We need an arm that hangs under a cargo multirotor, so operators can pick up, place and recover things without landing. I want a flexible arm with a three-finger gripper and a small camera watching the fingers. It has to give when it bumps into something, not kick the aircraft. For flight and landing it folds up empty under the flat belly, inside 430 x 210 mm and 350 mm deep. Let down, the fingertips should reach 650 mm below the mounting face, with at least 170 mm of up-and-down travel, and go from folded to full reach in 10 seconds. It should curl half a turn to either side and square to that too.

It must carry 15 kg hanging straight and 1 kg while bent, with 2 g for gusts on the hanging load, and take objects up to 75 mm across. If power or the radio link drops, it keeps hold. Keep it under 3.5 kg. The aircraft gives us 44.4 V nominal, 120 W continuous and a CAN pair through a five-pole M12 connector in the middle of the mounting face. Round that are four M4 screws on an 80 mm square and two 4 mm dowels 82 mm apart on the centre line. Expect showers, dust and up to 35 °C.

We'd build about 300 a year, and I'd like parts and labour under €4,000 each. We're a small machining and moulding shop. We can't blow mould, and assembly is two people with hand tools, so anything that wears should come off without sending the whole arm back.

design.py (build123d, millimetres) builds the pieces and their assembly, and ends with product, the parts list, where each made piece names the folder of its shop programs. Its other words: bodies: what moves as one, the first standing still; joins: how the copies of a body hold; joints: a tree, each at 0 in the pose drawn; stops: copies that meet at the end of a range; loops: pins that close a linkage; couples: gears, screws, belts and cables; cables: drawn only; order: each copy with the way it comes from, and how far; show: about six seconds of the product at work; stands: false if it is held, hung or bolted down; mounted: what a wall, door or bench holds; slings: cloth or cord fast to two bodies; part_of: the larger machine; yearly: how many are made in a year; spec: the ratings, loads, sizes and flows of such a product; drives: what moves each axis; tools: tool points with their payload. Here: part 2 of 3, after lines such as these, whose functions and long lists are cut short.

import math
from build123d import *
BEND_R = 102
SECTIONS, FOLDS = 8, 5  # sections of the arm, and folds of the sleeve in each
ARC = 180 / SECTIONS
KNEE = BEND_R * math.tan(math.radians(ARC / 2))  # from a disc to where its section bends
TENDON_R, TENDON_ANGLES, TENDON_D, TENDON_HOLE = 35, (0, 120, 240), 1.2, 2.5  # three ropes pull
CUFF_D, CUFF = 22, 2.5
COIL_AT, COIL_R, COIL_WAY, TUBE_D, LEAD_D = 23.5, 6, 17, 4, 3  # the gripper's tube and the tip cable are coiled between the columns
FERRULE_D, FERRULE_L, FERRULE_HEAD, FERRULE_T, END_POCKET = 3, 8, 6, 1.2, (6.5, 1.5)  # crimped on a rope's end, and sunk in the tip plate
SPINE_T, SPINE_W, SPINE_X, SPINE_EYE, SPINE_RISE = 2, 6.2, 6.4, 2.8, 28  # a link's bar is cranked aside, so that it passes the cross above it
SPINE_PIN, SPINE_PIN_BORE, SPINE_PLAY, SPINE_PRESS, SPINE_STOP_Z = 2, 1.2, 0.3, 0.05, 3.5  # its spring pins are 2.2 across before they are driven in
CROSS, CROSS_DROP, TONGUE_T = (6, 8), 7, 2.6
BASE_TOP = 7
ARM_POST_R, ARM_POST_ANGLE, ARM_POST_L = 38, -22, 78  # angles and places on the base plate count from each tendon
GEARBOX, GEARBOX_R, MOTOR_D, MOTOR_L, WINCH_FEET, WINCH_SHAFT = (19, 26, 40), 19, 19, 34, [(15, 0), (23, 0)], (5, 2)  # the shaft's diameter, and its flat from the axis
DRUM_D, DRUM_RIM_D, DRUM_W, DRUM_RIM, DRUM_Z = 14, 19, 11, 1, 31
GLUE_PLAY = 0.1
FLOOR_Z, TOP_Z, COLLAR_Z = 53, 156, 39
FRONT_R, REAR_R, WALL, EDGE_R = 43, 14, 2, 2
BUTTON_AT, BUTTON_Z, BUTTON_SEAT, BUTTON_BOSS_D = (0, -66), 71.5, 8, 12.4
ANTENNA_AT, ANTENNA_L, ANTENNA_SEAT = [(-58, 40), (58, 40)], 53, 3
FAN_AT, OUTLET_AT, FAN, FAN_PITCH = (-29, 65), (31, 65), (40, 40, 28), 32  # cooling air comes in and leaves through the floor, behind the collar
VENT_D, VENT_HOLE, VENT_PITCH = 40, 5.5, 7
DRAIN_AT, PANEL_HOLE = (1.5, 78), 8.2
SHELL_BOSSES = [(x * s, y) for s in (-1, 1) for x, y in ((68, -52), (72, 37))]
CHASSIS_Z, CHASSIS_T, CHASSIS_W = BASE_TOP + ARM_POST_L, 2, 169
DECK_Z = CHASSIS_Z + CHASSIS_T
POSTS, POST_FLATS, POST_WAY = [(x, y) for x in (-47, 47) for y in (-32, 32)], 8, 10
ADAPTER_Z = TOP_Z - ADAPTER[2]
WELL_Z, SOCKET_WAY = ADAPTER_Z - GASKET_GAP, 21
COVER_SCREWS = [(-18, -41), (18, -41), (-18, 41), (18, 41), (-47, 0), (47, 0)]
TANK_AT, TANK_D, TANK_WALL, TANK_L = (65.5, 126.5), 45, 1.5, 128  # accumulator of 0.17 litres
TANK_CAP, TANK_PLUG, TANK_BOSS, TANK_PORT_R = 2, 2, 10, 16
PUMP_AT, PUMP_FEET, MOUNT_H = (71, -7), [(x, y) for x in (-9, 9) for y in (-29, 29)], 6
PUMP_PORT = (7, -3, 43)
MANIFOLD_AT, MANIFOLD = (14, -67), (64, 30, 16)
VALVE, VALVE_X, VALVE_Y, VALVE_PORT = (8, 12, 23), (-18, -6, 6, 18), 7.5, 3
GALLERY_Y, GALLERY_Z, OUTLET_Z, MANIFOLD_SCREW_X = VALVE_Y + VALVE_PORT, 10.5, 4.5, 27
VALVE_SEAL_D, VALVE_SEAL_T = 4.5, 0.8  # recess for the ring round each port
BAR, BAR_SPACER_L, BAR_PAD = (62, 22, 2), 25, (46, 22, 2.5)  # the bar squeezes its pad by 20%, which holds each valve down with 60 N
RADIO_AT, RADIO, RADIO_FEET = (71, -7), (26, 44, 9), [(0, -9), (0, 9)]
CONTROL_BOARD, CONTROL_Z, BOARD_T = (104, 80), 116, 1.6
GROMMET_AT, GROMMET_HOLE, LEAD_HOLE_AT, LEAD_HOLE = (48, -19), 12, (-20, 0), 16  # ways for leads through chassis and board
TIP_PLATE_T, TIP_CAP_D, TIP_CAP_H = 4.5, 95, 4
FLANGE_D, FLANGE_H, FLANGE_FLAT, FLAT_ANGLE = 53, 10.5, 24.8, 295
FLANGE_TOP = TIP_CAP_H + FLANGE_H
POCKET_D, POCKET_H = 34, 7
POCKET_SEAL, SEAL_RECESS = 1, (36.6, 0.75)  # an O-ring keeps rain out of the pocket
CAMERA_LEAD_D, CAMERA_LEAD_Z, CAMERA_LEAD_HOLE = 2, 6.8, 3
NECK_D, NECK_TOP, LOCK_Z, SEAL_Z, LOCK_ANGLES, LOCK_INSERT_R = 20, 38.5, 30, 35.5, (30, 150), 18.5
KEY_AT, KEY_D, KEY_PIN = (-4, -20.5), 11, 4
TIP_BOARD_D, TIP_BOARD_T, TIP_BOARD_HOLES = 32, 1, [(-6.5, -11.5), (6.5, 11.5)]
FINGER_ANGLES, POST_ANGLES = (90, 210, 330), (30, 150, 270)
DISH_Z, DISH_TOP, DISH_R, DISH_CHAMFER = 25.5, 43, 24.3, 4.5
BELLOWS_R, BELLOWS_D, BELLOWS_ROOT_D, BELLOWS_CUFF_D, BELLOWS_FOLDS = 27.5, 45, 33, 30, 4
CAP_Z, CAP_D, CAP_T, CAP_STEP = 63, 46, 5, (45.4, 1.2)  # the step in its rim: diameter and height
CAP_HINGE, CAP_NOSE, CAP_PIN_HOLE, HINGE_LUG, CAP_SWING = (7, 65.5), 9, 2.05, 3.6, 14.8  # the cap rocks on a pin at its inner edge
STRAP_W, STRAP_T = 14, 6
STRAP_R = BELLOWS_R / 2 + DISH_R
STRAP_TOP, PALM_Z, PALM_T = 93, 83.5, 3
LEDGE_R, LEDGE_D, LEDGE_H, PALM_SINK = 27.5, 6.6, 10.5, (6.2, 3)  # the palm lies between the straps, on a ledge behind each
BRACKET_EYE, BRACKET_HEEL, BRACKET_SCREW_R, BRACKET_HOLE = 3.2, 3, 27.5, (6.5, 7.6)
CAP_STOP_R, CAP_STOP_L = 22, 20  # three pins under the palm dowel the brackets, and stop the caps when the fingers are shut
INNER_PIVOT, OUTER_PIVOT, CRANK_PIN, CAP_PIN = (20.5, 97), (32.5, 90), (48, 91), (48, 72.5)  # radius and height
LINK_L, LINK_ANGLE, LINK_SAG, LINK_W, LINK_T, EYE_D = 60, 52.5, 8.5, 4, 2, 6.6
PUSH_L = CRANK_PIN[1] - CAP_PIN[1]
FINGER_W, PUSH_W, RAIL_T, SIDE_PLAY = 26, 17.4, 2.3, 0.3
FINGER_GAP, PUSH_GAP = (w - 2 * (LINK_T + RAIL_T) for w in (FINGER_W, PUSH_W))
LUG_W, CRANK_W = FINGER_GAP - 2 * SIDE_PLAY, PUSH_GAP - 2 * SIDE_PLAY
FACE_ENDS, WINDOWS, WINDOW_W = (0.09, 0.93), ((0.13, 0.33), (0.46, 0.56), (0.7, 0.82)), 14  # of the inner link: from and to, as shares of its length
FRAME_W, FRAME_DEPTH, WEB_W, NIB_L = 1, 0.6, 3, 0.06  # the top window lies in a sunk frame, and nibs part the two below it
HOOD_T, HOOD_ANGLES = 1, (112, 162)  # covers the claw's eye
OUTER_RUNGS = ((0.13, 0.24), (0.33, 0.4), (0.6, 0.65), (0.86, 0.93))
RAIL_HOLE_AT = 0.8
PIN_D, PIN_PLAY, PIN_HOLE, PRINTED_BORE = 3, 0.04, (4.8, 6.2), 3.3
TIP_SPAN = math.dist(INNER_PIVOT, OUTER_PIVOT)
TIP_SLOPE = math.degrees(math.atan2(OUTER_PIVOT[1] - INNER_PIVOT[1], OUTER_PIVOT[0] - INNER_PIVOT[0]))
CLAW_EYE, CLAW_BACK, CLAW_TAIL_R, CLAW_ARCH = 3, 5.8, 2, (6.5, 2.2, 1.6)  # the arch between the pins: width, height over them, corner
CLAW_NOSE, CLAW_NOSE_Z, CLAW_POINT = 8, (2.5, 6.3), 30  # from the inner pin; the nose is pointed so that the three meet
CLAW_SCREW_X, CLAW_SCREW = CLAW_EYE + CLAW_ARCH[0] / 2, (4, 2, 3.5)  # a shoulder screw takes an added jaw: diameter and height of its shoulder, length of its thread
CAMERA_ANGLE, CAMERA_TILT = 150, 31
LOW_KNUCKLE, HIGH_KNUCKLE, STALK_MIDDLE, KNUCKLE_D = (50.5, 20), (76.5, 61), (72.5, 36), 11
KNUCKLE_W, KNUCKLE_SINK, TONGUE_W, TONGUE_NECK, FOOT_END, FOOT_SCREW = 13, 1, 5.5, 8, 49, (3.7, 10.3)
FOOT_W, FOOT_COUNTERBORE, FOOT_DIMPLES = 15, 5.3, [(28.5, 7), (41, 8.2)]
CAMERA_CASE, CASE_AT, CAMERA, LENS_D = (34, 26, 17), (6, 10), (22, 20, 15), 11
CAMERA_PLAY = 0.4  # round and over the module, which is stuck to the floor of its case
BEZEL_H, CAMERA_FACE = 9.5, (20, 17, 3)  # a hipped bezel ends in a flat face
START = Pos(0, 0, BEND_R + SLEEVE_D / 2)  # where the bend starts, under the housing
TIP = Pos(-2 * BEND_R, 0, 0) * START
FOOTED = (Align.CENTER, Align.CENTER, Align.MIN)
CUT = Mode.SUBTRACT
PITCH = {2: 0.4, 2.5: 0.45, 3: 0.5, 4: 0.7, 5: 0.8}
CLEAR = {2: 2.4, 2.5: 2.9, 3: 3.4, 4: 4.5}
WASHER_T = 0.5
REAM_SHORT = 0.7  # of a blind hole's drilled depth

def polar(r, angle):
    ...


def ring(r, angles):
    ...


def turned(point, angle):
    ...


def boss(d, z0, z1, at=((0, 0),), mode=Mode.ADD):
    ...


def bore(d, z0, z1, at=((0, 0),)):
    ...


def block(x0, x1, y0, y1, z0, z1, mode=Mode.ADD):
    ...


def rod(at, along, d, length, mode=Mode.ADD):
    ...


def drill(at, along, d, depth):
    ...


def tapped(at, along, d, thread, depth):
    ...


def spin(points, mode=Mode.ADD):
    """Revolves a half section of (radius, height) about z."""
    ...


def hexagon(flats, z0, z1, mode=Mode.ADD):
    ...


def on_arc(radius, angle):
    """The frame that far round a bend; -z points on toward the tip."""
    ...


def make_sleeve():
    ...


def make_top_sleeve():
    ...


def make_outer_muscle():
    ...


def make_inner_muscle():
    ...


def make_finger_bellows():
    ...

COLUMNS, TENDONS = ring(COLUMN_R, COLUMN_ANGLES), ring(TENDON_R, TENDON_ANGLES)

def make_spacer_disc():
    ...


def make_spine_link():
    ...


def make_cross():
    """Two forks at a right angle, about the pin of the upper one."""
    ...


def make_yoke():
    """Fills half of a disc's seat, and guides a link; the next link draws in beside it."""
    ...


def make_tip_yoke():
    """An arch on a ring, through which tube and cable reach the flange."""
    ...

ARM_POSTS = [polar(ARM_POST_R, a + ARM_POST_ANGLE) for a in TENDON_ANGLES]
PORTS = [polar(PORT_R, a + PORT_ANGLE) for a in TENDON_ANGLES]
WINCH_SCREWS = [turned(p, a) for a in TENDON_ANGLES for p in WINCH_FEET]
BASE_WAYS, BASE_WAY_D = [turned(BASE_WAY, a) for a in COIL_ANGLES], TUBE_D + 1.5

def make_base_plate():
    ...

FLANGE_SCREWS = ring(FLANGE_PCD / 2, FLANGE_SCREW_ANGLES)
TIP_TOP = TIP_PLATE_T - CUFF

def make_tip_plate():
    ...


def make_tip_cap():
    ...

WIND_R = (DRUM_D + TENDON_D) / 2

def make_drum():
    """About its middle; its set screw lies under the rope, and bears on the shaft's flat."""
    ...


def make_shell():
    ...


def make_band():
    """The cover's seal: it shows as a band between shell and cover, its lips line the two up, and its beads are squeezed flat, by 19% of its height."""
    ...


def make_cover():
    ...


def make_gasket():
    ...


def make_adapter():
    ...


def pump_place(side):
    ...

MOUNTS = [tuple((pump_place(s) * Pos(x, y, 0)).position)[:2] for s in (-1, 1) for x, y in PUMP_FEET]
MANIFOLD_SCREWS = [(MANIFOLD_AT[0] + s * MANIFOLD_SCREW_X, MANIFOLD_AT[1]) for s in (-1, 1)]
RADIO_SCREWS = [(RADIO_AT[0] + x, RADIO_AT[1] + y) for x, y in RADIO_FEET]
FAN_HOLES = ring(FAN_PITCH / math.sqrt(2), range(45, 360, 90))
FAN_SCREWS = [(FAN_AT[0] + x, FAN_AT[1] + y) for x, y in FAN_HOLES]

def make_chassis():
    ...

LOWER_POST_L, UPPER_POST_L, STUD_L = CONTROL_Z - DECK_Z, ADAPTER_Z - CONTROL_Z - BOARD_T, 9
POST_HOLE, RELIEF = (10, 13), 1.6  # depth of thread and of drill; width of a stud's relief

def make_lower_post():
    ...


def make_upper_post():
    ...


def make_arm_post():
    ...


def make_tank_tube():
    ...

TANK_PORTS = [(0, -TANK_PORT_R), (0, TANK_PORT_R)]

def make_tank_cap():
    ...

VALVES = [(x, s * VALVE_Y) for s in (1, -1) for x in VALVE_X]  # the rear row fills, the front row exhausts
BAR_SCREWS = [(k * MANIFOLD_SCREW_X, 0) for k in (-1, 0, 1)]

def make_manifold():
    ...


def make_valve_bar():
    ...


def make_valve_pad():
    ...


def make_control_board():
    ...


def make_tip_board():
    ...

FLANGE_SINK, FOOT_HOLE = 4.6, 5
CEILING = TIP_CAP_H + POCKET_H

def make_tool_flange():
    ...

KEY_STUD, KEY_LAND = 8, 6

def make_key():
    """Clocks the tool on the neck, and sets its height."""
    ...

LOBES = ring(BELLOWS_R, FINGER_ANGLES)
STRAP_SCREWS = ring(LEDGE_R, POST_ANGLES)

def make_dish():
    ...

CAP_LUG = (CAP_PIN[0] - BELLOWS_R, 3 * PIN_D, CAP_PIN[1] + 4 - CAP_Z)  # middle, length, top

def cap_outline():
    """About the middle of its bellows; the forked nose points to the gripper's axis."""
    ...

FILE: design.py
def make_bellows_cap():
    with BuildPart() as part:
        extrude(cap_outline(), CAP_T)
        with Locations((CAP_LUG[0], 0, CAP_T)):
            Box(CAP_LUG[1], CRANK_W, CAP_LUG[2] - CAP_T, align=FOOTED)
        bore(BELLOWS_CUFF_D + GLUE_PLAY, 0, CUFF)
        extrude(Face(Wire.make_circle(CAP_D), [Wire.make_circle(CAP_STEP[0] / 2)]), CAP_STEP[1], dir=(0, 0, 1), mode=CUT)
        drill((CAP_PIN[0] - BELLOWS_R, -CRANK_W / 2, CAP_PIN[1] - CAP_Z), (0, 1, 0), PIN_D, CRANK_W)
        drill((CAP_HINGE[0] - BELLOWS_R, -CAP_NOSE / 2, CAP_HINGE[1] - CAP_Z), (0, 1, 0), CAP_PIN_HOLE, CAP_NOSE)
    return part.part


def star(*arms, corner):
    """arms: angles, length and width of each set of three."""
    with BuildSketch() as sketch:
        for angles, length, width in arms:
            with PolarLocations(length / 2, 3, start_angle=angles[0]):
                Rectangle(length, width)
        fillet([v for v in sketch.vertices() if math.hypot(v.X, v.Y) < INNER_PIVOT[0]], corner)
    return sketch.sketch


STRAP_ARMS = POST_ANGLES, STRAP_R - STRAP_T - 0.2, STRAP_W


def palm_outline():
    return star((FINGER_ANGLES, OUTER_PIVOT[0], LUG_W), STRAP_ARMS, corner=2.6)


def palm_rib_outline():
    return star(STRAP_ARMS, corner=12)


PALM_HOLE, BRACKET_Z = 3.2, PALM_Z + PALM_T
CAP_STOPS, BRACKET_SCREWS = ring(CAP_STOP_R, FINGER_ANGLES), ring(BRACKET_SCREW_R, FINGER_ANGLES)
CAP_STOP_Z = round(CAP_HINGE[1] + (CAP_Z + CAP_T - CAP_HINGE[1]) / math.cos(math.radians(CAP_SWING)) + (CAP_STOP_R + PIN_D / 2 - CAP_HINGE[0]) * math.tan(math.radians(CAP_SWING)), 2)
CAP_STOP_DEPTH = CAP_STOP_Z + CAP_STOP_L - BRACKET_Z


def make_palm():
    high = STRAP_TOP - PALM_Z
    with BuildPart() as part:
        extrude(palm_outline(), PALM_T)
        extrude(palm_rib_outline(), high)
        bore(PALM_HOLE, 0, high, STRAP_SCREWS)
        bore(PALM_SINK[0], high - PALM_SINK[1], high, STRAP_SCREWS)
        bore(PIN_D + GLUE_PLAY, 0, PALM_T, CAP_STOPS)
        bore(CLEAR[3], 0, PALM_T, BRACKET_SCREWS)
    return part.part


BRACKET_PINS = [(r, z - BRACKET_Z) for r, z in (INNER_PIVOT, OUTER_PIVOT)]


def bracket_outline():
    """From the gripper's axis, and the top of the palm's plate."""
    (x0, y0), (x1, y1) = BRACKET_PINS
    with BuildSketch() as sketch:
        Polygon((x0 - BRACKET_EYE, 0), (x1 + BRACKET_EYE, 0), (x1 + BRACKET_EYE, y1), (x0, y0), (x0 - BRACKET_EYE, y0), align=None)
        fillet(sketch.vertices().group_by(Axis.Y)[0], BRACKET_HEEL)
        SlotArc(Edge.make_line(*BRACKET_PINS), 2 * BRACKET_EYE)
    return sketch.sketch


def make_finger_bracket():
    with BuildPart() as part:
        extrude(bracket_outline(), LUG_W / 2, both=True)
        bore(PIN_D, -LUG_W / 2, LUG_W / 2, BRACKET_PINS)
        tapped((BRACKET_SCREW_R, 0, 0), (0, 1, 0), 3, *BRACKET_HOLE)
        drill((CAP_STOP_R, 0, 0), (0, 1, 0), PIN_D, CAP_STOP_DEPTH)
        drill((CAP_STOP_R, 0, 0), (0, 1, 0), PIN_D - 0.2, CAP_STOP_DEPTH + REAM_SHORT)
    return part.part


def link_arc():
    return Edge.make_three_point_arc((0, 0), (LINK_L / 2, -LINK_SAG), (LINK_L, 0))


def link_outline(hole, curved=True):
    length = LINK_L if curved else PUSH_L
    with BuildSketch() as sketch:
        if curved:
            SlotArc(link_arc(), LINK_W)
        else:
            SlotCenterPoint((length / 2, 0), (length, 0), LINK_W + 0.4)
        with Locations((0, 0), (length, 0)):
            Circle(EYE_D / 2)
        fillet([v for v in sketch.vertices() if sum(v.distance_to(e) < 1e-6 for e in sketch.edges() if e.length > 8 and (e.geom_type == GeomType.LINE or e.radius > EYE_D))], 3)
        with Locations((0, 0), (length, 0)):
            Circle(hole / 2, mode=CUT)
    return sketch.sketch


def make_side_link():
    with BuildPart() as part:
        extrude(link_outline(PIN_D), LINK_T / 2, both=True)
    return part.part


def make_push_link():
    with BuildPart() as part:
        extrude(link_outline(PIN_D, curved=False), LINK_T / 2, both=True)
    return part.part


def rails():
    """The two sides of the dark body of a finger link."""
    for s in (-1, 1):
        extrude(Pos(0, 0, s * FINGER_GAP / 2) * link_outline(PRINTED_BORE), RAIL_T, dir=(0, 0, s))


def rung(shares, width, thick=LINK_W, inward=0, mode=Mode.ADD):
    """A stretch of a link's arc, so wide across the finger, and shifted toward its inner face."""
    arc = link_arc()
    ends = [[arc @ s + (arc % s).rotate(Axis.Z, 90) * (inward + side * thick / 2) for s in (shares[0], sum(shares) / 2, shares[1])] for side in (-1, 1)]
    edges = [*[Edge.make_three_point_arc(*points) for points in ends], *[Edge.make_line(ends[0][k], ends[1][k]) for k in (0, 2)]]
    extrude(Face(Wire(edges)), width / 2, both=True, mode=mode)


def make_inner_ladder():
    """Its face, which meets the work, is closed but for three windows."""
    frame = FRAME_W / link_arc().length
    with BuildPart() as part:
        rails()
        rung(FACE_ENDS, FINGER_GAP)
        for window in WINDOWS:
            rung(window, WINDOW_W, 2 * LINK_W, mode=CUT)
        rung((WINDOWS[1][0], WINDOWS[1][0] + NIB_L), WEB_W)
        with BuildSketch():
            with Locations((LINK_L, 0)):
                Circle(EYE_D / 2 + HOOD_T)
                Polygon((0, 0), *ring(EYE_D, HOOD_ANGLES), align=None, mode=Mode.INTERSECT)
                Circle(PRINTED_BORE / 2, mode=CUT)
        extrude(amount=FINGER_GAP / 2 + RAIL_T, both=True)
        bore(EYE_D, -FINGER_GAP / 2, FINGER_GAP / 2, [(LINK_L, 0)])
        rung((WINDOWS[2][0] - frame, WINDOWS[2][1] + frame), WINDOW_W + 2 * FRAME_W, 2 * FRAME_DEPTH, LINK_W / 2, CUT)
        spot, inward = link_arc() @ RAIL_HOLE_AT, (link_arc() % RAIL_HOLE_AT).rotate(Axis.Z, 90)
        for s in (-1, 1):
            drill(spot + inward * (LINK_W / 2 - 1.5) + (0, 0, s * (FINGER_GAP + RAIL_T) / 2), inward, 1, 2)
    return part.part


def make_outer_ladder():
    crank = turned((CRANK_PIN[0] - OUTER_PIVOT[0], CRANK_PIN[1] - OUTER_PIVOT[1]), -LINK_ANGLE)
    with BuildPart() as part:
        rails()
        for shares in OUTER_RUNGS:
            rung(shares, FINGER_GAP, LINK_W - 0.6)
        rung((OUTER_RUNGS[0][1], OUTER_RUNGS[1][1] + NIB_L), WEB_W, LINK_W - 0.6)
        with BuildSketch():
            SlotArc(Edge.make_line(link_arc() @ (sum(OUTER_RUNGS[0]) / 2) + Vector(-0.2, -2.1), crank), EYE_D)
            with Locations(crank):
                Circle(PRINTED_BORE / 2, mode=CUT)
        extrude(amount=CRANK_W / 2, both=True)
    return part.part


def make_push_ladder():
    with BuildPart() as part:
        extrude(Pos(0, 0, PUSH_GAP / 2) * link_outline(PRINTED_BORE, curved=False), RAIL_T, dir=(0, 0, 1))
        mirror(about=Plane.XY)
        with Locations((PUSH_L / 2, 0)):
            Box(PUSH_L - 10, LINK_W - 0.4, PUSH_GAP)
    return part.part


def pivot_pin(width):
    """Tapped M2 at both ends, and as long as the link is wide: its screws seat on it at 0.1 N m, and can't pinch the pivot."""
    half = width / 2
    with BuildPart() as part:
        boss(PIN_D - PIN_PLAY, -half, half)
        chamfer(part.edges().filter_by(GeomType.CIRCLE), 0.15)
        for s in (-1, 1):
            tapped((0, 0, s * half), (0, 0, -s), 2, *PIN_HOLE)
    return part.part


def make_finger_pin():
    return pivot_pin(FINGER_W)


def make_push_pin():
    return pivot_pin(PUSH_W)


CLAW_PINS = [(0, 0), polar(TIP_SPAN, TIP_SLOPE)]
CLAW_REACH = CLAW_NOSE + LUG_W / 2 * math.tan(math.radians(CLAW_POINT))
CLAW_SCREW_SEAT = Plane((*turned((CLAW_SCREW_X, CLAW_BACK), TIP_SLOPE), 0), x_dir=(0, 0, 1), z_dir=(*polar(1, TIP_SLOPE + 90), 0))


def claw_outline():
    """About the inner link's pin: a level nose, and a back that slopes down over the outer link's pin."""
    (low, top), (width, high, corner), slope = CLAW_NOSE_Z, CLAW_ARCH, math.radians(-TIP_SLOPE)
    ridge, tail = (CLAW_BACK - top * math.cos(slope)) / math.sin(slope), turned((TIP_SPAN + CLAW_EYE, CLAW_BACK), TIP_SLOPE)
    with BuildSketch() as sketch:
        Polygon((-CLAW_REACH, top), (-CLAW_REACH, low), (-CLAW_EYE, low), (-CLAW_EYE, 0), turned((CLAW_EYE, 0), TIP_SLOPE), turned((CLAW_EYE, -CLAW_EYE), TIP_SLOPE),
                turned((TIP_SPAN, -CLAW_EYE), TIP_SLOPE), turned((TIP_SPAN + CLAW_EYE, 0), TIP_SLOPE), tail, (ridge, top), align=None)
        for spot, r in ((tail, CLAW_TAIL_R), ((ridge, top), 3 * CLAW_TAIL_R), ((-CLAW_EYE, low), corner)):
            fillet(sketch.vertices().sort_by_distance((*spot, 0))[0], r)
        with Locations(Rot(0, 0, TIP_SLOPE) * Pos(CLAW_SCREW_X, high)):
            RectangleRounded(width, 4 * CLAW_EYE, corner, align=(Align.CENTER, Align.MAX), mode=CUT)
        fillet(sketch.vertices().sort_by_distance((*turned((CLAW_EYE + width, -CLAW_EYE), TIP_SLOPE), 0))[0], CLAW_EYE)
        with Locations(*CLAW_PINS):
            Circle(CLAW_EYE)
    return sketch.sketch


def make_claw():
    with BuildPart() as part:
        extrude(claw_outline(), LUG_W / 2, both=True)
        for s in (-1, 1):
            split(bisect_by=Plane((-CLAW_REACH, 0, 0), z_dir=Vector(1, 0, 0).rotate(Axis.Y, s * CLAW_POINT)))
        bore(PIN_D, -LUG_W / 2, LUG_W / 2, CLAW_PINS)
        drill(CLAW_SCREW_SEAT.origin, -CLAW_SCREW_SEAT.z_dir, 3, CLAW_BACK)
    return part.part


# ================================================================ camera (x outward from the gripper's axis, the side faces along y)
def knuckle_fork(at):
    """Slot for the stalk's tongue, drawn as clamped; the clamp screw's hole and counterbore, and a trap for its nut."""
    x, z = at
    drill((x, -TONGUE_W / 2, z), (0, 1, 0), KNUCKLE_D + 1, TONGUE_W)
    drill((x, -KNUCKLE_W / 2, z), (0, 1, 0), CLEAR[3], KNUCKLE_W)
    drill((x, KNUCKLE_W / 2, z), (0, -1, 0), 6.2, KNUCKLE_SINK)
    extrude(Face(Wire.make_polygon([(x + u, -KNUCKLE_W / 2, z + v) for u, v in ring(3.3, range(0, 360, 60))])), 2.5, dir=(0, 1, 0), mode=CUT)


def make_camera_foot():
    x, z = LOW_KNUCKLE
    with BuildPart() as part:
        block(FLANGE_FLAT, FOOT_END, -FOOT_W / 2, FOOT_W / 2, TIP_CAP_H + 0.1, FLANGE_TOP - 0.8)
        with BuildSketch(Plane.XZ):
            with Locations(LOW_KNUCKLE):
                Circle(KNUCKLE_D / 2)
            Polygon((x - 7.5, FLANGE_TOP - 1), (FOOT_END, FLANGE_TOP - 1), (x + 2, z - 3), (x - 5.3, z + 1), align=None)
        extrude(amount=KNUCKLE_W / 2, both=True)
        knuckle_fork(LOW_KNUCKLE)
        for s in (-1, 1):
            drill((FLANGE_FLAT, s * FOOT_SCREW[0], FOOT_SCREW[1]), (1, 0, 0), CLEAR[2.5], 6)
            drill((FLANGE_FLAT + 6, s * FOOT_SCREW[0], FOOT_SCREW[1]), (1, 0, 0), FOOT_COUNTERBORE, FOOT_END - FLANGE_FLAT)
            for along, high in FOOT_DIMPLES:
                drill((along, s * FOOT_W / 2, high), (0, -s, 0), 1.2, 0.8)
        with BuildSketch(Plane.XY.offset(TIP_CAP_H)):  # way out for the camera's lead
            SlotArc(Edge.make_tangent_arc((FLANGE_FLAT - 1, 0), (1, 0), (FOOT_END - 7, -9)), CAMERA_LEAD_D + 1.2)
        extrude(amount=2.9, mode=CUT)
        block(FLANGE_FLAT, FLANGE_FLAT + 5, -1.5, 1.5, TIP_CAP_H, CAMERA_LEAD_Z + 1.3, CUT)
    return part.part


def make_camera_stalk():
    spine = Edge.make_three_point_arc(LOW_KNUCKLE, STALK_MIDDLE, HIGH_KNUCKLE)
    with BuildPart() as part:
        with BuildSketch(Plane.XZ):
            SlotArc(spine.trim(0.1, 0.9), 4)
            for share in (0.17, 0.83):
                with Locations(spine @ share):
                    Circle(3.3)
            with Locations(LOW_KNUCKLE, HIGH_KNUCKLE):
                Circle(KNUCKLE_D / 2 + 0.8, mode=CUT)
        extrude(amount=KNUCKLE_W / 2, both=True)
        with BuildSketch(Plane.XZ):
            for shares in ((0, 0.12), (0.88, 1)):
                SlotArc(spine.trim(*shares), TONGUE_NECK)
            with Locations(LOW_KNUCKLE, HIGH_KNUCKLE):
                Circle(KNUCKLE_D / 2 - 0.2)
                Circle(PRINTED_BORE / 2, mode=CUT)
        extrude(amount=TONGUE_W / 2, both=True)
    return part.part


def make_camera_case():
    """About its knuckle, looking along z."""
    (length, width, high), (x, z) = CAMERA_CASE, CASE_AT
    with BuildPart() as part:
        with Locations((x, 0, z)):
            Box(length, width, high, align=FOOTED)
        chamfer(part.edges().filter_by(Axis.Z), 1.5)
        with Locations(*[(x + k * 7.5, s * width / 2, z + 2.5) for k in (-1, 0, 1) for s in (-1, 1)]):
            Box(3, 1.6, high - 5, align=FOOTED, mode=CUT)
        with BuildSketch(Plane.XZ):
            Circle(KNUCKLE_D / 2)
            Polygon((-5.3, 1), (4.5, 2.5), (x + 9, z), (-8, z), align=None)
        extrude(amount=KNUCKLE_W / 2, both=True)
        knuckle_fork((0, 0))
        with Locations((x, 0, z + WALL)):
            Box(CAMERA[0] + CAMERA_PLAY, CAMERA[1] + CAMERA_PLAY, high, align=FOOTED, mode=CUT)
        bore(3.2, z, z + WALL, [(x, -CAMERA[1] / 2 + 1.5)])
    return part.part


def make_camera_bezel():
    with BuildPart() as part:
        for size, z in ((CAMERA_CASE, 0), (CAMERA_FACE, BEZEL_H - CAMERA_FACE[2]), (CAMERA_FACE, BEZEL_H)):
            with BuildSketch(Plane.XY.offset(z)) as outline:
                Rectangle(*size[:2])
                chamfer(outline.vertices(), 1.5)
        loft(ruled=True)
        Box(CAMERA[0] + CAMERA_PLAY, CAMERA[1] + CAMERA_PLAY, CAMERA_PLAY, align=FOOTED, mode=CUT)
        bore(LENS_D + CAMERA_PLAY, 0, BEZEL_H)
    return part.part


# ================================================================ bought parts
def make_camera():
    with BuildPart() as part:
        Box(*CAMERA, align=FOOTED)
        boss(LENS_D, CAMERA[2], CAMERA[2] + BEZEL_H)  # its flat window lies flush with the bezel
    return part.part


def make_screw(kind, d, length):
    head, high = {"cap": {2: (3.8, 2), 2.5: (4.5, 2.5), 3: (5.5, 3)}, "button": {3: (5.7, 1.65), 4: (7.6, 2.2)},
                  "pan": {2: (4, 1.6), 2.9: (5.5, 2.4)}, "sunk": {3: (6.72, 1.86), 4: (8.96, 2.48)}, "set": {3: (3, 0), 4: (4, 0)}}[kind][d]
    r, top = head / 2, high if kind in ("cap", "button", "pan") else 0
    crown = {"cap": [(d / 2, 0), (r, 0), (r, 0.9 * high), (0.92 * r, high)], "button": [(d / 2, 0), (r, 0), (r, 0.25), (0.8 * r, 0.6 * high), (0.42 * r, high)],
             "pan": [(d / 2, 0), (r, 0), (r, 0.45 * high), (0.62 * r, high)], "sunk": [(d / 2, -high), (r, 0)], "set": [(r, 0)]}[kind]
    point = [(0.3, -length), (d / 2, 2.3 - length)] if d == 2.9 else [(0.38 * d, -length), (d / 2, 0.12 * d - length)]
    with BuildPart() as part:
        spin([(0, -length), *point, *crown, (0, top)])
        hexagon({"cap": 0.8, "set": 0.5}.get(kind, 0.6) * d, top - 0.38 * d, top, CUT)
    return part.part


def make_nut(d, flats, high):
    with BuildPart() as part:
        hexagon(flats, 0, high)
        bore(d, 0, high)
    return part.part


def make_ring(inner, outer, z0, z1):
    with BuildPart() as part:
        boss(outer, z0, z1)
        if inner:
            bore(inner, z0, z1)
    return part.part


def make_grommet():
    with BuildPart() as part:
        boss(GROMMET_HOLE + 3, -1.5, CHASSIS_T + 1.5)
        fillet(part.edges().filter_by(GeomType.CIRCLE), 1)
        bore(GROMMET_HOLE + 4, 0, CHASSIS_T)
        boss(GROMMET_HOLE, 0, CHASSIS_T)
        bore(GROMMET_HOLE - 3, -1.5, CHASSIS_T + 1.5)
    return part.part


def make_shoulder_screw():
    d, high, length = CLAW_SCREW
    with BuildPart() as part:
        add(Pos(0, 0, high) * make_screw("cap", 3, high + length))
        boss(d, 0, high)
    return part.part


def make_o_ring(middle_d, cord):
    with BuildPart() as part:
        Torus(middle_d / 2, cord / 2)
    return part.part


def make_ferrule():
    with BuildPart() as part:
        boss(FERRULE_D, FERRULE_T - FERRULE_L, 0)
        boss(FERRULE_HEAD, 0, FERRULE_T)
        bore(TENDON_D, FERRULE_T - FERRULE_L, FERRULE_T)
    return part.part


WINCH_AXIS = Plane((TENDON_R, WIND_R, DRUM_Z - BASE_TOP), x_dir=(0, 1, 0), z_dir=(1, 0, 0))  # in the middle of the drum
SHAFT_ENDS = GEARBOX_R + GEARBOX[0] / 2 - TENDON_R - 8, DRUM_W / 2


def make_winch():
    """Gearbox, motor and driver, about the arm's axis."""
    with BuildPart() as part:
        with Locations((GEARBOX_R, WIND_R, 0)):
            Box(*GEARBOX, align=FOOTED)
        fillet(part.edges().filter_by(Axis.Z), 1.5)
        boss(MOTOR_D - 0.4, GEARBOX[2], GEARBOX[2] + MOTOR_L, [(GEARBOX_R, WIND_R)])
        drill(WINCH_AXIS.origin, (-1, 0, 0), WINCH_SHAFT[0] + 0.05, 0.1 - SHAFT_ENDS[0])
        bore(3, 0, 8, WINCH_FEET)
    return part.part


def make_winch_shaft():
    d, flat = WINCH_SHAFT
    with BuildPart() as part:
        boss(d, *SHAFT_ENDS)
        block(-d, d, flat, d, -DRUM_W / 2, DRUM_W / 2, CUT)
    return part.part


def make_fan():
    side, _, high = FAN
    with BuildPart() as part:
        Box(*FAN, align=FOOTED)
        fillet(part.edges().filter_by(Axis.Z), 3)
        bore(side - 3, 0, high)
        boss(20, 2, high)
        with Locations((0, 0, high - 4)), PolarLocations(0, 2, angular_range=180):
            Box(side - 2, 1.5, 4, align=FOOTED)
        bore(3, high - 6, high, FAN_HOLES)
    return part.part


def make_vent_membrane():
    """Gauze in a foam rim, on which the fan's frame seats."""
    with BuildPart() as part:
        boss(VENT_D, 0, CHASSIS_Z - FAN[2] - FLOOR_Z - WALL)
        bore(VENT_D - 4, 0.4, FAN[2])
    return part.part


DRAIN_TIP = 13


def make_drain_valve():
    with BuildPart() as part:
        spin([(0, -4), (2.2, -4), (2.2, -2), (5.2, -2), (5.5, 0), (4, 0), (4, 7), (1.5, 7), (1.5, DRAIN_TIP), (0.9, DRAIN_TIP), (0.9, 2), (0, 2)])
    return part.part


BARB_L, FITTING_AXIS = 6, 6
BARB_TIP = BARB_L + 3


def make_fitting(side, straight=False):
    """M5 fitting for tube of 4 x 2.5, with a barb at the side, one straight on, or both."""
    top = FITTING_AXIS + 3 if side else 3
    with BuildPart() as part:
        boss(5, -3.5, 0)
        boss(6.5, 0, top)
        hexagon(7, 0, 3)
        if straight:
            boss(3, top, top + BARB_L)
        if side:
            rod((0, 0, FITTING_AXIS), (1, 0, 0), 3, BARB_TIP)
            drill((0, 0, FITTING_AXIS), (1, 0, 0), 1.8, BARB_TIP)
        bore(1.8, -3.5, top + BARB_L if straight else FITTING_AXIS + 1.2)
    return part.part


def make_relief_valve():
    with BuildPart() as part:
        boss(5, -3.5, 0)
        hexagon(7, 0, 3)
        boss(6.5, 3, 14)
    return part.part


def make_inline(d, length, barb, socket=4):
    """A filter, silencer, reducer, check or relief valve that is pushed on a barb."""
    with BuildPart() as part:
        boss(d, 0, length)
        chamfer(part.edges().filter_by(GeomType.CIRCLE), 1)
        if barb:
            boss(3, length, length + 5)
        bore(socket, 0, 6)
    return part.part


def make_pump():
    x, y, z = PUMP_PORT
    with BuildPart() as part:
        block(-15, 15, -35, 35, 0, 5)
        block(-15, 15, -35, y, 5, 52)
        fillet(part.edges().filter_by(Axis.Y).group_by(Axis.Z)[-1], 3)
        rod((0, y, 20), (0, 1, 0), 28, 35 - y)
        for s in (-1, 1):
            rod((s * x, y, z), (0, 1, 0), 4, 6)
        bore(3, 0, 4.5, PUMP_FEET)
    return part.part


def make_pump_mount():
    with BuildPart() as part:
        boss(8, 0, MOUNT_H)
        boss(3, MOUNT_H, MOUNT_H + 3.5)
        bore(3, 0, 4)
    return part.part


def make_valve():
    with BuildPart() as part:
        Box(*VALVE, align=FOOTED)
        chamfer(part.edges().filter_by(Axis.Z), 0.6)
        boss(2.4, -2.5, 0, [(0, -VALVE_PORT), (0, VALVE_PORT)])
        boss(VALVE_SEAL_D, -VALVE_SEAL_T, 0, [(0, -VALVE_PORT), (0, VALVE_PORT)])  # its port seals, as squeezed
        bore(1.2, -2.5, 2, [(0, -VALVE_PORT), (0, VALVE_PORT)])
    return part.part


def make_radio():
    with BuildPart() as part:
        block(-RADIO[0] / 2, RADIO[0] / 2, -RADIO[1] / 2, RADIO[1] / 2, -RADIO[2], 0)
        fillet(part.edges().filter_by(Axis.Z), 2)
        bore(3, -6, 0, RADIO_FEET)
    return part.part


def make_antenna():
    with BuildPart() as part:
        tip = -ANTENNA_L
        spin([(0, tip), (4.3, tip), (4.75, tip + 0.5), (4.75, tip + 8), (4, tip + 8.5), (4, -2), (4.8, 0), (3, 0), (3, 7), (0, 7)])
    return part.part


def make_button():
    with BuildPart() as part:
        spin([(0, -2.4), (3.2, -2.2), (4, -1.2), (5.2, -1.2), (5.8, 0), (4, 0), (4, 12.5), (0, 12.5)])
    return part.part


def make_aircraft_socket():
    with BuildPart() as part:
        spin([(0, -2), (4.2, -2), (4.2, 6), (6, 6), (6, 2), (8, 2), (8, 0), (6, 0), (6, -12), (0, -12)])
    return part.part


# ================================================================ places
def at(xy, z):
    return START * Pos(*xy, z)


def on_tip(xy, z):
    return TIP * Pos(*xy, z)


def station(k):
    """The middle of disc k; 0 is where the bend starts, and SECTIONS is the tip."""
    return START * on_arc(BEND_R, k * ARC)


def facing(frame, origin, way, x_dir=None):
    return frame * Plane(origin, x_dir=x_dir, z_dir=way).location


def finger_frame(angle, pivot, lean=0, side=0):
    """In a finger's plane at a pivot, x leaning up from the outward radius, z along the pin."""
    x, z = polar(1, lean)
    return facing(TIP * Rot(0, 0, angle), (pivot[0], side, pivot[1]), (0, -1, 0), (x, 0, z))


def link_end(pivot):
    x, z = polar(LINK_L, LINK_ANGLE)
    return pivot[0] + x, pivot[1] + z


def claw_frame(angle):
    return finger_frame(angle, link_end(INNER_PIVOT))


def yoke_frame(k):
    """On disc k. The links are cranked to the two sides by turns."""
    return station(k) * Rot(0, 0, 180 * (k + 1))


def cross_frame(k):
    return station(k) * Pos(0, 0, KNEE)


FLIP = Rot(180, 0, 0)
CURVED = range(1, SECTIONS + 1)
TIP_END, ROPE_END_Z = TIP * Rot(0, 0, 180), TIP_TOP - END_POCKET[1]  # the end of the arm, turned as the discs are
WINCHES = [START * Rot(0, 0, a) * Pos(0, 0, BASE_TOP) for a in TENDON_ANGLES]
DRUMS = [place * WINCH_AXIS.location for place in WINCHES]
LADDER_PINS = [INNER_PIVOT, link_end(INNER_PIVOT), OUTER_PIVOT, link_end(OUTER_PIVOT)]
PUSH_PINS = [CAP_PIN, CRANK_PIN]
MANIFOLD_PLACE = at(MANIFOLD_AT, DECK_Z)
VALVE_TOP, BAR_Z = MANIFOLD[2] + VALVE[2], MANIFOLD[2] + BAR_SPACER_L
TANK_PLACE = START * Pos(0, *TANK_AT)
TANK_ENDS = [facing(TANK_PLACE, (s * TANK_L / 2, 0, 0), (s, 0, 0), x_dir) for s, x_dir in ((-1, (0, 0, 1)), (1, (0, -1, 0)))]  # at the right one port is on top, and one at the bottom
PUMP_PORTS = {(side, s): facing(START * pump_place(side), (s * PUMP_PORT[0], *PUMP_PORT[1:]), (0, 1, 0)) for side in (-1, 1) for s in (-1, 1)}
COLUMN_PORTS = [at(xy, BASE_TOP) for xy in PORTS]
OUTLETS = [facing(MANIFOLD_PLACE, (x, MANIFOLD[1] / 2, OUTLET_Z), (0, 1, 0), (0, 0, 1)) for x in VALVE_X]
GAUGE_PORTS, INLETS = [[facing(MANIFOLD_PLACE, (e * MANIFOLD[0] / 2, s * GALLERY_Y, GALLERY_Z), (e, 0, 0), (0, 0, 1)) for s in (-1, 1)] for e in (-1, 1)]
TANK_ELBOWS = [TANK_ENDS[end] * Pos(*TANK_PORTS[port], TANK_CAP) * Rot(0, 0, swivel) for end, port, swivel in ((0, 0, -90), (1, 0, 0), (1, 1, 125))]  # inlet, outlet and drain
CAMERA_FRAME = TIP * Rot(0, 0, CAMERA_ANGLE)
CASE_PLACE = CAMERA_FRAME * Pos(HIGH_KNUCKLE[0], 0, HIGH_KNUCKLE[1]) * Rot(0, -CAMERA_TILT, 0)
KNUCKLES = [facing(CAMERA_FRAME, (x, 0, z), (0, 1, 0), (1, 0, 0)) for x, z in (LOW_KNUCKLE, HIGH_KNUCKLE)]
KNUCKLES[1] = KNUCKLES[1] * Rot(0, 0, -CAMERA_TILT)
TIP_BOARD_Z = CEILING - 0.3
GRIP_RELIEF = OUTLETS[3] * Pos(0, 0, BARB_TIP)
LOCKS = [facing(TIP, (*polar(LOCK_INSERT_R, a), LOCK_Z), polar(1, a)) for a in LOCK_ANGLES]


UNDER_DECK, ON_DECK = Pos(0, 0, CHASSIS_Z) * FLIP, Pos(0, 0, DECK_Z)
LOCKED_M3 = [START * Pos(*p) * side for places, side in ((RADIO_SCREWS, ON_DECK), (MANIFOLD_SCREWS, UNDER_DECK)) for p in places]
LOCKED_M4 = [START * Pos(*p) * side for places, side in ((POSTS, UNDER_DECK), (ARM_POSTS, ON_DECK)) for p in places]

if __name__ == "__main__":
    sleeve, spacer, outer_muscle, inner_muscle, ferrule = make_sleeve(), make_spacer_disc(), make_outer_muscle(), make_inner_muscle(), make_ferrule()
    spine_link, cross, yoke, winch, winch_shaft, drum = make_spine_link(), make_cross(), make_yoke(), make_winch(), make_winch_shaft(), make_drum()
    lower_post, upper_post, arm_post, tank_cap, pump, mount, valve = make_lower_post(), make_upper_post(), make_arm_post(), make_tank_cap(), make_pump(), make_pump_mount(), make_valve()
    elbow, tee, barb, antenna, membrane = make_fitting(True), make_fitting(True, True), make_fitting(False, True), make_antenna(), make_vent_membrane()
    finger_bellows, cap, side_link, push_link, bracket, claw = make_finger_bellows(), make_bellows_cap(), make_side_link(), make_push_link(), make_finger_bracket(), make_claw()
    inner_ladder, outer_ladder, push_ladder, finger_pin, push_pin = make_inner_ladder(), make_outer_ladder(), make_push_ladder(), make_finger_pin(), make_push_pin()
    m2x4, m3x5, m3x6, m3x8 = make_screw("pan", 2, 4), make_screw("button", 3, 5), make_screw("button", 3, 6), make_screw("button", 3, 8)
    m4x8, m4x10, winch_screw, drum_screw = make_screw("button", 4, 8), make_screw("button", 4, 10), make_screw("button", 3, 16), make_screw("set", 3, 4)
    sunk_m3, sunk_m4, bar_screw, flange_screw, claw_screw = make_screw("sunk", 3, 10), make_screw("sunk", 4, 12), make_screw("cap", 3, 35), make_screw("cap", 3, 12), make_shoulder_screw()
    palm_screw, foot_screw, knuckle_screw = make_screw("pan", 2.9, 16), make_screw("cap", 2.5, 10), make_screw("button", 3, 12)
    insert, washer, bar_spacer = make_ring(3, 4, -4, 0), make_ring(2.2, 5, 0, 0.3), make_ring(3.2, 5, 0, BAR_SPACER_L)
    m3_washer, m4_washer = make_ring(3.2, 7, 0, WASHER_T), make_ring(4.3, 9, 0, WASHER_T)
    stop_pin, cap_pin, side_pin = make_ring(0, PIN_D, 0, CAP_STOP_L), make_ring(0, 2, 0, 8), make_ring(SPINE_PIN_BORE, SPINE_PIN, 0, CROSS[0])
    spine_pin, way_seal = make_ring(SPINE_PIN_BORE, SPINE_PIN, 0, CROSS[1]), make_ring(TUBE_D, BASE_WAY_D + 0.3, -CUFF, BASE_TOP)
    antenna_nut, knuckle_nut, panel_nut = make_nut(6, 10, 3.2), make_nut(3, 5.5, 2.4), make_nut(8, 10, 2)
    lock_insert, lock_screw = make_ring(4, 5, -6, 0), make_screw("set", 4, 10)
    assembly = Compound(children=[
        START * make_shell(),  # Shell-1
        START * make_band(),  # Band-1
        START * make_cover(),  # Cover-1
        at((0, 0), WELL_Z) * make_gasket(),  # Gasket-1
        at((0, 0), ADAPTER_Z) * make_adapter(),  # Adapter-1
        *[at(p, CHASSIS_Z) * insert for p in SHELL_BOSSES],  # Insert
        *[at(p, ADAPTER_Z) * insert for p in COVER_SCREWS],  # Insert
        *[at(p, TOP_Z) * sunk_m3 for p in COVER_SCREWS],  # Cover screw
        *[at(p, TOP_Z) * sunk_m4 for p in POSTS],  # Adapter screw
        at((0, 0), TOP_Z) * make_aircraft_socket(),  # Aircraft socket-1
        at((0, 0), ADAPTER_Z - 3) * make_nut(12, 15, 3),  # Socket nut-1
        *[at(p, FLOOR_Z) * antenna for p in ANTENNA_AT],  # Antenna
        *[at(p, FLOOR_Z + ANTENNA_SEAT) * antenna_nut for p in ANTENNA_AT],  # Antenna nut
        at(BUTTON_AT, BUTTON_Z) * make_button(),  # Stop button-1
        at(DRAIN_AT, FLOOR_Z) * make_drain_valve(),  # Drain valve-1
        *[place * panel_nut for place in (at(BUTTON_AT, BUTTON_Z + BUTTON_SEAT), at(DRAIN_AT, FLOOR_Z + WALL))],  # Button nut
        *[at(p, FLOOR_Z + WALL) * membrane for p in (FAN_AT, OUTLET_AT)],  # Vent membrane
        at((0, 0), CHASSIS_Z) * make_chassis(),  # Chassis-1
        at(GROMMET_AT, CHASSIS_Z) * make_grommet(),  # Grommet-1
        at(FAN_AT, CHASSIS_Z - FAN[2]) * make_fan(),  # Fan-1
        *[at(p, DECK_Z) * m3x6 for p in SHELL_BOSSES + FAN_SCREWS],  # Short screw
        *[place * m3_washer for place in LOCKED_M3],  # Lock washer
        *[place * Pos(0, 0, WASHER_T) * m3x8 for place in LOCKED_M3],  # Long screw
        *[place * m4_washer for place in LOCKED_M4],  # Post lock washer
        *[place * Pos(0, 0, WASHER_T) * m4x10 for place in LOCKED_M4],  # Post screw
        *[end * Pos(0, 0, TANK_CAP + TANK_BOSS + CHASSIS_T) * m4x8 for end in TANK_ENDS],  # Tank screw
        *[at(p, DECK_Z) * lower_post for p in POSTS],  # Lower post
        *[at(p, CONTROL_Z + BOARD_T) * upper_post for p in POSTS],  # Upper post
        at((0, 0), CONTROL_Z) * make_control_board(),  # Control board-1
        at(RADIO_AT, CHASSIS_Z) * make_radio(),  # Radio-1
        *[START * pump_place(s) * pump for s in (-1, 1)],  # Pump
        *[at(p, DECK_Z) * mount for p in MOUNTS],  # Pump mount
        *[at(p, CHASSIS_Z) * FLIP * m3x5 for p in MOUNTS],  # Mount screw
        PUMP_PORTS[-1, 1] * make_inline(10, 22, False),  # Filter-1
        PUMP_PORTS[-1, -1] * make_inline(8, 16, True),  # Check valve-1
        PUMP_PORTS[1, -1] * make_inline(9, 18, False),  # Silencer-1
        PUMP_PORTS[1, 1] * make_inline(7, 10, True),  # Reducer-1
        TANK_PLACE * Rot(0, 90, 0) * make_tank_tube(),  # Tank tube-1
        *[end * tank_cap for end in TANK_ENDS],  # Tank cap
        TANK_ENDS[0] * Pos(*TANK_PORTS[1], TANK_CAP) * make_relief_valve(),  # Relief valve-1
        MANIFOLD_PLACE * make_manifold(),  # Manifold-1
        *[MANIFOLD_PLACE * Pos(x, y, MANIFOLD[2]) * valve for x, y in VALVES],  # Valve
        *[MANIFOLD_PLACE * Pos(x, y, MANIFOLD[2]) * bar_spacer for x, y in BAR_SCREWS],  # Bar spacer
        MANIFOLD_PLACE * Pos(0, 0, VALVE_TOP) * make_valve_pad(),  # Valve pad-1
        MANIFOLD_PLACE * Pos(0, 0, BAR_Z) * make_valve_bar(),  # Valve bar-1
        *[MANIFOLD_PLACE * Pos(x, y, BAR_Z + BAR[2]) * bar_screw for x, y in BAR_SCREWS],  # Bar screw
        GRIP_RELIEF * make_inline(7, 16, True, 3),  # Grip relief valve-1
        *[place * elbow for place in INLETS + GAUGE_PORTS + TANK_ELBOWS],  # Elbow
        *[place * tee for place in OUTLETS],  # Tee
        *[place * barb for place in [on_tip((0, 0), CEILING) * FLIP, *COLUMN_PORTS]],  # Barb
        START * make_base_plate(),  # Base plate-1
        *[at(p, 0) * way_seal for p in BASE_WAYS],  # Way seal
        *[at(p, BASE_TOP) * arm_post for p in ARM_POSTS],  # Arm post
        *[place * winch for place in WINCHES],  # Winch
        *[place * winch_shaft for place in DRUMS],  # Winch shaft
        *[place * drum for place in DRUMS],  # Drum
        *[facing(place, (0, WINCH_SHAFT[1] + 4, 0), (0, 1, 0)) * drum_screw for place in DRUMS],  # Drum screw
        *[at(p, -CUFF) * FLIP * winch_screw for p in WINCH_SCREWS],  # Winch screw
        START * make_top_sleeve(),  # Top sleeve-1
        *[station(k) * spacer for k in CURVED[:-1]],  # Spacer disc
        *[yoke_frame(k - 1) * yoke for k in CURVED],  # Yoke
        station(SECTIONS) * make_tip_yoke(),  # Tip yoke-1
        *[yoke_frame(k - 1) * Pos(0, 0, -KNEE) * Rot(90, 0, 0) * spine_link for k in CURVED],  # Spine link
        *[cross_frame(k) * cross for k in CURVED],  # Cross
        *[facing(yoke_frame(k - 1), (SPINE_X, -CROSS[1] / 2, SPINE_STOP_Z), (0, 1, 0)) * spine_pin for k in CURVED],  # Stroke pin
        *[facing(cross_frame(k), (0, -CROSS[1] / 2, 0), (0, 1, 0)) * spine_pin for k in CURVED],  # Bend pin
        *[facing(cross_frame(k), (-CROSS[0] / 2, 0, -CROSS_DROP), (1, 0, 0)) * side_pin for k in CURVED],  # Side pin
        *[station(k - 0.5) * Pos(*p) * outer_muscle for k in CURVED for p in COLUMNS[::2]],  # Outer muscle
        *[station(k - 0.5) * Pos(*COLUMNS[1]) * inner_muscle for k in CURVED],  # Inner muscle
        *[station(k - 1) * sleeve for k in CURVED],  # Sleeve
        TIP_END * make_tip_plate(),  # Tip plate-1
        *[TIP_END * Pos(*p, ROPE_END_Z) * ferrule for p in TENDONS],  # Rope ferrule
        TIP * make_tip_cap(),  # Tip cap-1
        TIP * make_tool_flange(),  # Tool flange-1
        on_tip((0, 0), TIP_CAP_H + SEAL_RECESS[1] / 2) * make_o_ring(POCKET_D + POCKET_SEAL, POCKET_SEAL),  # Pocket seal-1
        facing(CAMERA_FRAME, (FLANGE_FLAT, 0, CAMERA_LEAD_Z), (-1, 0, 0)) * make_ring(CAMERA_LEAD_D, CAMERA_LEAD_HOLE + 0.3, 0, 8),  # Lead seal-1
        *[on_tip(p, FLANGE_TOP - FLANGE_SINK) * flange_screw for p in FLANGE_SCREWS],  # Flange screw
        *[on_tip(p, TIP_BOARD_Z) * washer for p in TIP_BOARD_HOLES],  # Board washer
        on_tip((0, 0), TIP_BOARD_Z - TIP_BOARD_T) * make_tip_board(),  # Tip board-1
        on_tip(KEY_AT, FLANGE_TOP) * make_key(),  # Key-1
        on_tip((0, 0), SEAL_Z) * make_o_ring(18.5, 1.5),  # Neck seal-1
        TIP * make_dish(),  # Dish-1
        *[place * lock_insert for place in LOCKS],  # Lock insert
        *[place * lock_screw for place in LOCKS],  # Lock screw
        *[on_tip(p, DISH_TOP) * finger_bellows for p in LOBES],  # Finger bellows
        *[TIP * Rot(0, 0, a) * Pos(BELLOWS_R, 0, CAP_Z) * cap for a in FINGER_ANGLES],  # Bellows cap
        *[finger_frame(a, CAP_HINGE, side=4) * cap_pin for a in FINGER_ANGLES],  # Cap pin
        on_tip((0, 0), PALM_Z) * make_palm(),  # Palm-1
        *[on_tip(p, CAP_STOP_Z) * stop_pin for p in CAP_STOPS],  # Stop pin
        *[on_tip(p, STRAP_TOP - PALM_SINK[1]) * palm_screw for p in STRAP_SCREWS],  # Palm screw
        *[finger_frame(a, (0, BRACKET_Z)) * bracket for a in FINGER_ANGLES],  # Finger bracket
        *[on_tip(p, PALM_Z) * FLIP * m3x8 for p in BRACKET_SCREWS],  # Bracket screw
        *[finger_frame(a, INNER_PIVOT, LINK_ANGLE) * inner_ladder for a in FINGER_ANGLES],  # Inner ladder
        *[finger_frame(a, OUTER_PIVOT, LINK_ANGLE) * outer_ladder for a in FINGER_ANGLES],  # Outer ladder
        *[finger_frame(a, CAP_PIN, 90) * push_ladder for a in FINGER_ANGLES],  # Push ladder
        *[finger_frame(a, p, LINK_ANGLE, s * (FINGER_W - LINK_T) / 2) * side_link for a in FINGER_ANGLES for p in (INNER_PIVOT, OUTER_PIVOT) for s in (1, -1)],  # Side link
        *[finger_frame(a, CAP_PIN, 90, s * (PUSH_W - LINK_T) / 2) * push_link for a in FINGER_ANGLES for s in (1, -1)],  # Push link
        *[finger_frame(a, p) * finger_pin for a in FINGER_ANGLES for p in LADDER_PINS],  # Finger pin
        *[finger_frame(a, p) * push_pin for a in FINGER_ANGLES for p in PUSH_PINS],  # Push pin
        *[finger_frame(a, p) * end * Pos(0, 0, w / 2) * m2x4 for a in FINGER_ANGLES for w, pins in ((FINGER_W, LADDER_PINS), (PUSH_W, PUSH_PINS)) for p in pins for end in (FLIP, Pos())],  # Pin screw
        *[on_tip(p, TIP_BOARD_Z - TIP_BOARD_T) * FLIP * m2x4 for p in TIP_BOARD_HOLES],  # Pin screw
        *[claw_frame(a) * claw for a in FINGER_ANGLES],  # Claw
        *[claw_frame(a) * CLAW_SCREW_SEAT.location * claw_screw for a in FINGER_ANGLES],  # Claw screw
        CAMERA_FRAME * make_camera_foot(),  # Camera foot-1
        *[facing(CAMERA_FRAME, (FLANGE_FLAT + 6, s * FOOT_SCREW[0], FOOT_SCREW[1]), (1, 0, 0)) * foot_screw for s in (-1, 1)],  # Foot screw
        CAMERA_FRAME * make_camera_stalk(),  # Camera stalk-1
        CASE_PLACE * make_camera_case(),  # Camera case-1
        CASE_PLACE * Pos(CASE_AT[0], 0, CASE_AT[1] + WALL) * make_camera(),  # Camera-1
        CASE_PLACE * Pos(CASE_AT[0], 0, CASE_AT[1] + CAMERA_CASE[2]) * make_camera_bezel(),  # Camera bezel-1
        *[place * Pos(0, 0, KNUCKLE_W / 2 - KNUCKLE_SINK) * knuckle_screw for place in KNUCKLES],  # Knuckle screw
        *[place * Pos(0, 0, 0.1 - KNUCKLE_W / 2) * knuckle_nut for place in KNUCKLES],  # Knuckle nut
    ])


# ================================================================ product
def n(name, *numbers):
    return [f"{name}-{k}" for k in numbers]


def span(name, first, last):
    return n(name, *range(first, last + 1))


def point(place, x=0, y=0, z=0):
    return [round(v, 9) for v in (place * Pos(x, y, z)).position]


def way(place, x=0, y=0, z=1):
    return [round(v, 12) for v in (place * Pos(x, y, z)).position - place.position]


def made(name, material, finish, **more):
    return {name: {"folder": name.lower().replace(" ", "_"), "material": material, "finish": finish, **more}}


def unit(name, what, material, finish, grams, *threads):
    return {name: {"bought": what, "material": material, "finish": finish, "grams": grams, **({"threads": list(threads)} if threads else {})}}


def thread(male, d, z0, z1, xy=(0, 0), pitch=None):
    return {"male": male, "d": d, "pitch": pitch or PITCH[d], "from": [*xy, z0], "to": [*xy, z1]}


ALU, SHEET, STAINLESS = "aluminium 6061-T6", "aluminium 5052-H32", "stainless steel 303"
RUBBER, CHLOROPRENE, TPU, TPE, SPRING_STEEL = "rubber EPDM", "rubber CR", "TPU", "TPE", "stainless spring steel 301"
HOUSING_GREY, TOOL_GREY, BLACK, BLACK_RUBBER, ANODISED = "#303032 plastic", "#3c3c3f plastic", "#1c1c1e plastic", "black rubber", "#48484c anodised"
PORT = thread(True, 5, 0, -3.5)
STANDARD = {"Insert": "INSERT M3x4", "Lock insert": "INSERT M4x6", "Cover screw": "ISO10642 M3x10", "Adapter screw": "ISO10642 M4x12", "Short screw": "ISO7380 M3x6", "Long screw": "ISO7380 M3x8",
            "Post screw": "ISO7380 M4x10", "Tank screw": "ISO7380 M4x8", "Lock washer": "DIN137 M3", "Post lock washer": "DIN137 M4", "Mount screw": "ISO7380 M3x5", "Bar screw": "ISO4762 M3x35",
            "Winch screw": "ISO7380 M3x16", "Drum screw": "ISO4026 M3x4", "Stop pin": "ISO2338 3x20",
            "Flange screw": "ISO4762 M3x12", "Board washer": "NYLON M2", "Neck seal": "ORING 17x1.5", "Pocket seal": "ORING 34x1", "Lock screw": "ISO4026 M4x10", "Cap pin": "ISO2338 2x8",
            "Palm screw": "TAPPING 2.9x16", "Bracket screw": "ISO7380 M3x8", "Pin screw": "ISO7045 M2x4", "Foot screw": "ISO4762 M2.5x10",
            "Knuckle screw": "ISO7380 M3x12", "Knuckle nut": "ISO4032 M3", "Antenna nut": "ISO4035 M6x0.75"}
WINCH = "brushless worm gear motor 48 V 12 W, 1 N m at 40 rpm, 2.5 N m peak, self-locking, with encoder and CAN driver"
BLACKENED = ("Cover screw", "Adapter screw", "Flange screw", "Lock screw", "Palm screw", "Bracket screw", "Foot screw", "Knuckle screw", "Knuckle nut")
PIECES = {
    **made("Shell", "PC-ABS", HOUSING_GREY), **made("Cover", "PC-ABS", HOUSING_GREY), **made("Band", "silicone", "#f08a1c plastic"), **made("Gasket", "foam", BLACK_RUBBER),
    **made("Adapter", ALU, ANODISED), **made("Chassis", SHEET, "aluminium"), **made("Valve bar", SHEET, "aluminium"), **made("Manifold", ALU, "aluminium"),
    **made("Lower post", ALU, "aluminium", threads=[thread(False, 4, LOWER_POST_L, LOWER_POST_L - POST_HOLE[0]), thread(False, 4, 0, POST_HOLE[0])]),
    **{k: v for name, length in (("Upper post", UPPER_POST_L), ("Arm post", ARM_POST_L))
       for k, v in made(name, ALU, "aluminium", threads=[thread(True, 4, -RELIEF, -STUD_L), thread(False, 4, length, length - POST_HOLE[0])]).items()},
    **made("Tank tube", ALU, "aluminium"), **made("Tank cap", ALU, "aluminium"), **made("Control board", "FR4", "green"), **made("Tip board", "FR4", "green"),
    **made("Base plate", ALU, "aluminium", threads=[thread(False, 4, BASE_TOP, -CUFF, p) for p in ARM_POSTS]), **made("Drum", ALU, "aluminium"), **made("Spacer disc", "PA6", "white plastic"),
    **made("Spine link", SPRING_STEEL, "stainless steel"), **{k: v for name in ("Cross", "Yoke", "Tip yoke") for k, v in made(name, "PA12", "white plastic").items()},
    **made("Sleeve", TPE, BLACK_RUBBER), **made("Top sleeve", TPE, BLACK_RUBBER), **made("Outer muscle", TPU, "grey rubber"), **made("Inner muscle", TPU, "grey rubber"),
    **made("Finger bellows", CHLOROPRENE, BLACK_RUBBER), **made("Valve pad", RUBBER, BLACK_RUBBER),
    **made("Tip plate", ALU, "aluminium"), **made("Tip cap", "PC-ABS", TOOL_GREY),
    **made("Tool flange", ALU, ANODISED, threads=[thread(False, 4, FLANGE_TOP, TIP_CAP_H, KEY_AT)]), **made("Key", ALU, ANODISED, threads=[thread(True, 4, -RELIEF, -KEY_STUD)]),
    **made("Dish", "PA12", TOOL_GREY), **made("Bellows cap", ALU, "#6a6a6e anodised"), **made("Palm", ALU, "#262628 anodised"),
    **made("Side link", SPRING_STEEL, "stainless steel"), **made("Push link", SHEET, "aluminium"), **made("Claw", ALU, "aluminium"), **made("Finger bracket", ALU, "aluminium"),
    **made("Finger pin", STAINLESS, "stainless steel"), **made("Push pin", STAINLESS, "stainless steel"),
    **{k: v for name in ("Inner ladder", "Outer ladder", "Push ladder", "Camera foot", "Camera stalk", "Camera case", "Camera bezel") for k, v in made(name, "PA12", BLACK).items()},
    **{name: {"bought": size, **({"finish": "blackened steel"} if name in BLACKENED else {})} for name, size in STANDARD.items()},
    **unit("Pump", "brushless diaphragm air pump 24 V 24 W, 10 l/min, 200 kPa or -80 kPa", "aluminium", "dark grey paint", 240, *[thread(False, 3, 0, 4.5, p) for p in PUMP_FEET]),
    **unit("Pump mount", "rubber bobbin mount 8 x 6, M3 male and female", "rubber", BLACK_RUBBER, 1, thread(True, 3, MOUNT_H, MOUNT_H + 3.5), thread(False, 3, 0, 4)),
    **unit("Valve", "miniature solenoid valve 2/2, normally closed, 24 V 0.5 W, orifice 0.51, 689 kPa, with port seals", "PBT-GF30", "black plastic", 4.5),
    **unit("Fan", "axial fan 40 x 40 x 28, 24 V 6 W, 400 Pa, with M3 inserts", "PBT-GF30", "black plastic", 45, *[thread(False, 3, FAN[2], FAN[2] - 6, p) for p in FAN_HOLES]),
    **unit("Winch", WINCH, "aluminium", "dark grey paint", 85, *[thread(False, 3, 0, 8, p) for p in WINCH_FEET]), **unit("Winch shaft", WINCH, "steel C45", "steel", 3),
    **unit("Radio", "2.4 GHz command and video radio module 5 V 4 W", "aluminium", "aluminium", 28, *[thread(False, 3, 0, -6, p) for p in RADIO_FEET]),
    **unit("Antenna", "2.4 GHz stud-mount rod antenna with coaxial lead", "ABS", HOUSING_GREY, 8, thread(True, 6, 0, 7, pitch=0.75)),
    **unit("Stop button", "latching push button M8, 24 V 0.5 A, IP67", "aluminium", ANODISED, 3, thread(True, 8, 0, 11, pitch=0.75)),
    **unit("Drain valve", "push-to-drain bulkhead valve M8, 1 MPa, for tube 4 x 2.5", "brass", "nickel", 5, thread(True, 8, 0, 7, pitch=0.75)),
    **unit("Button nut", "panel nut M8 x 0.75", "brass", "nickel", 0.6, thread(False, 8, 0, 2, pitch=0.75)),
    **unit("Aircraft socket", "M12 panel plug, 5 poles, L-coded, 63 V 16 A", "brass", "nickel", 12, thread(True, 12, 0, -12, pitch=1)),
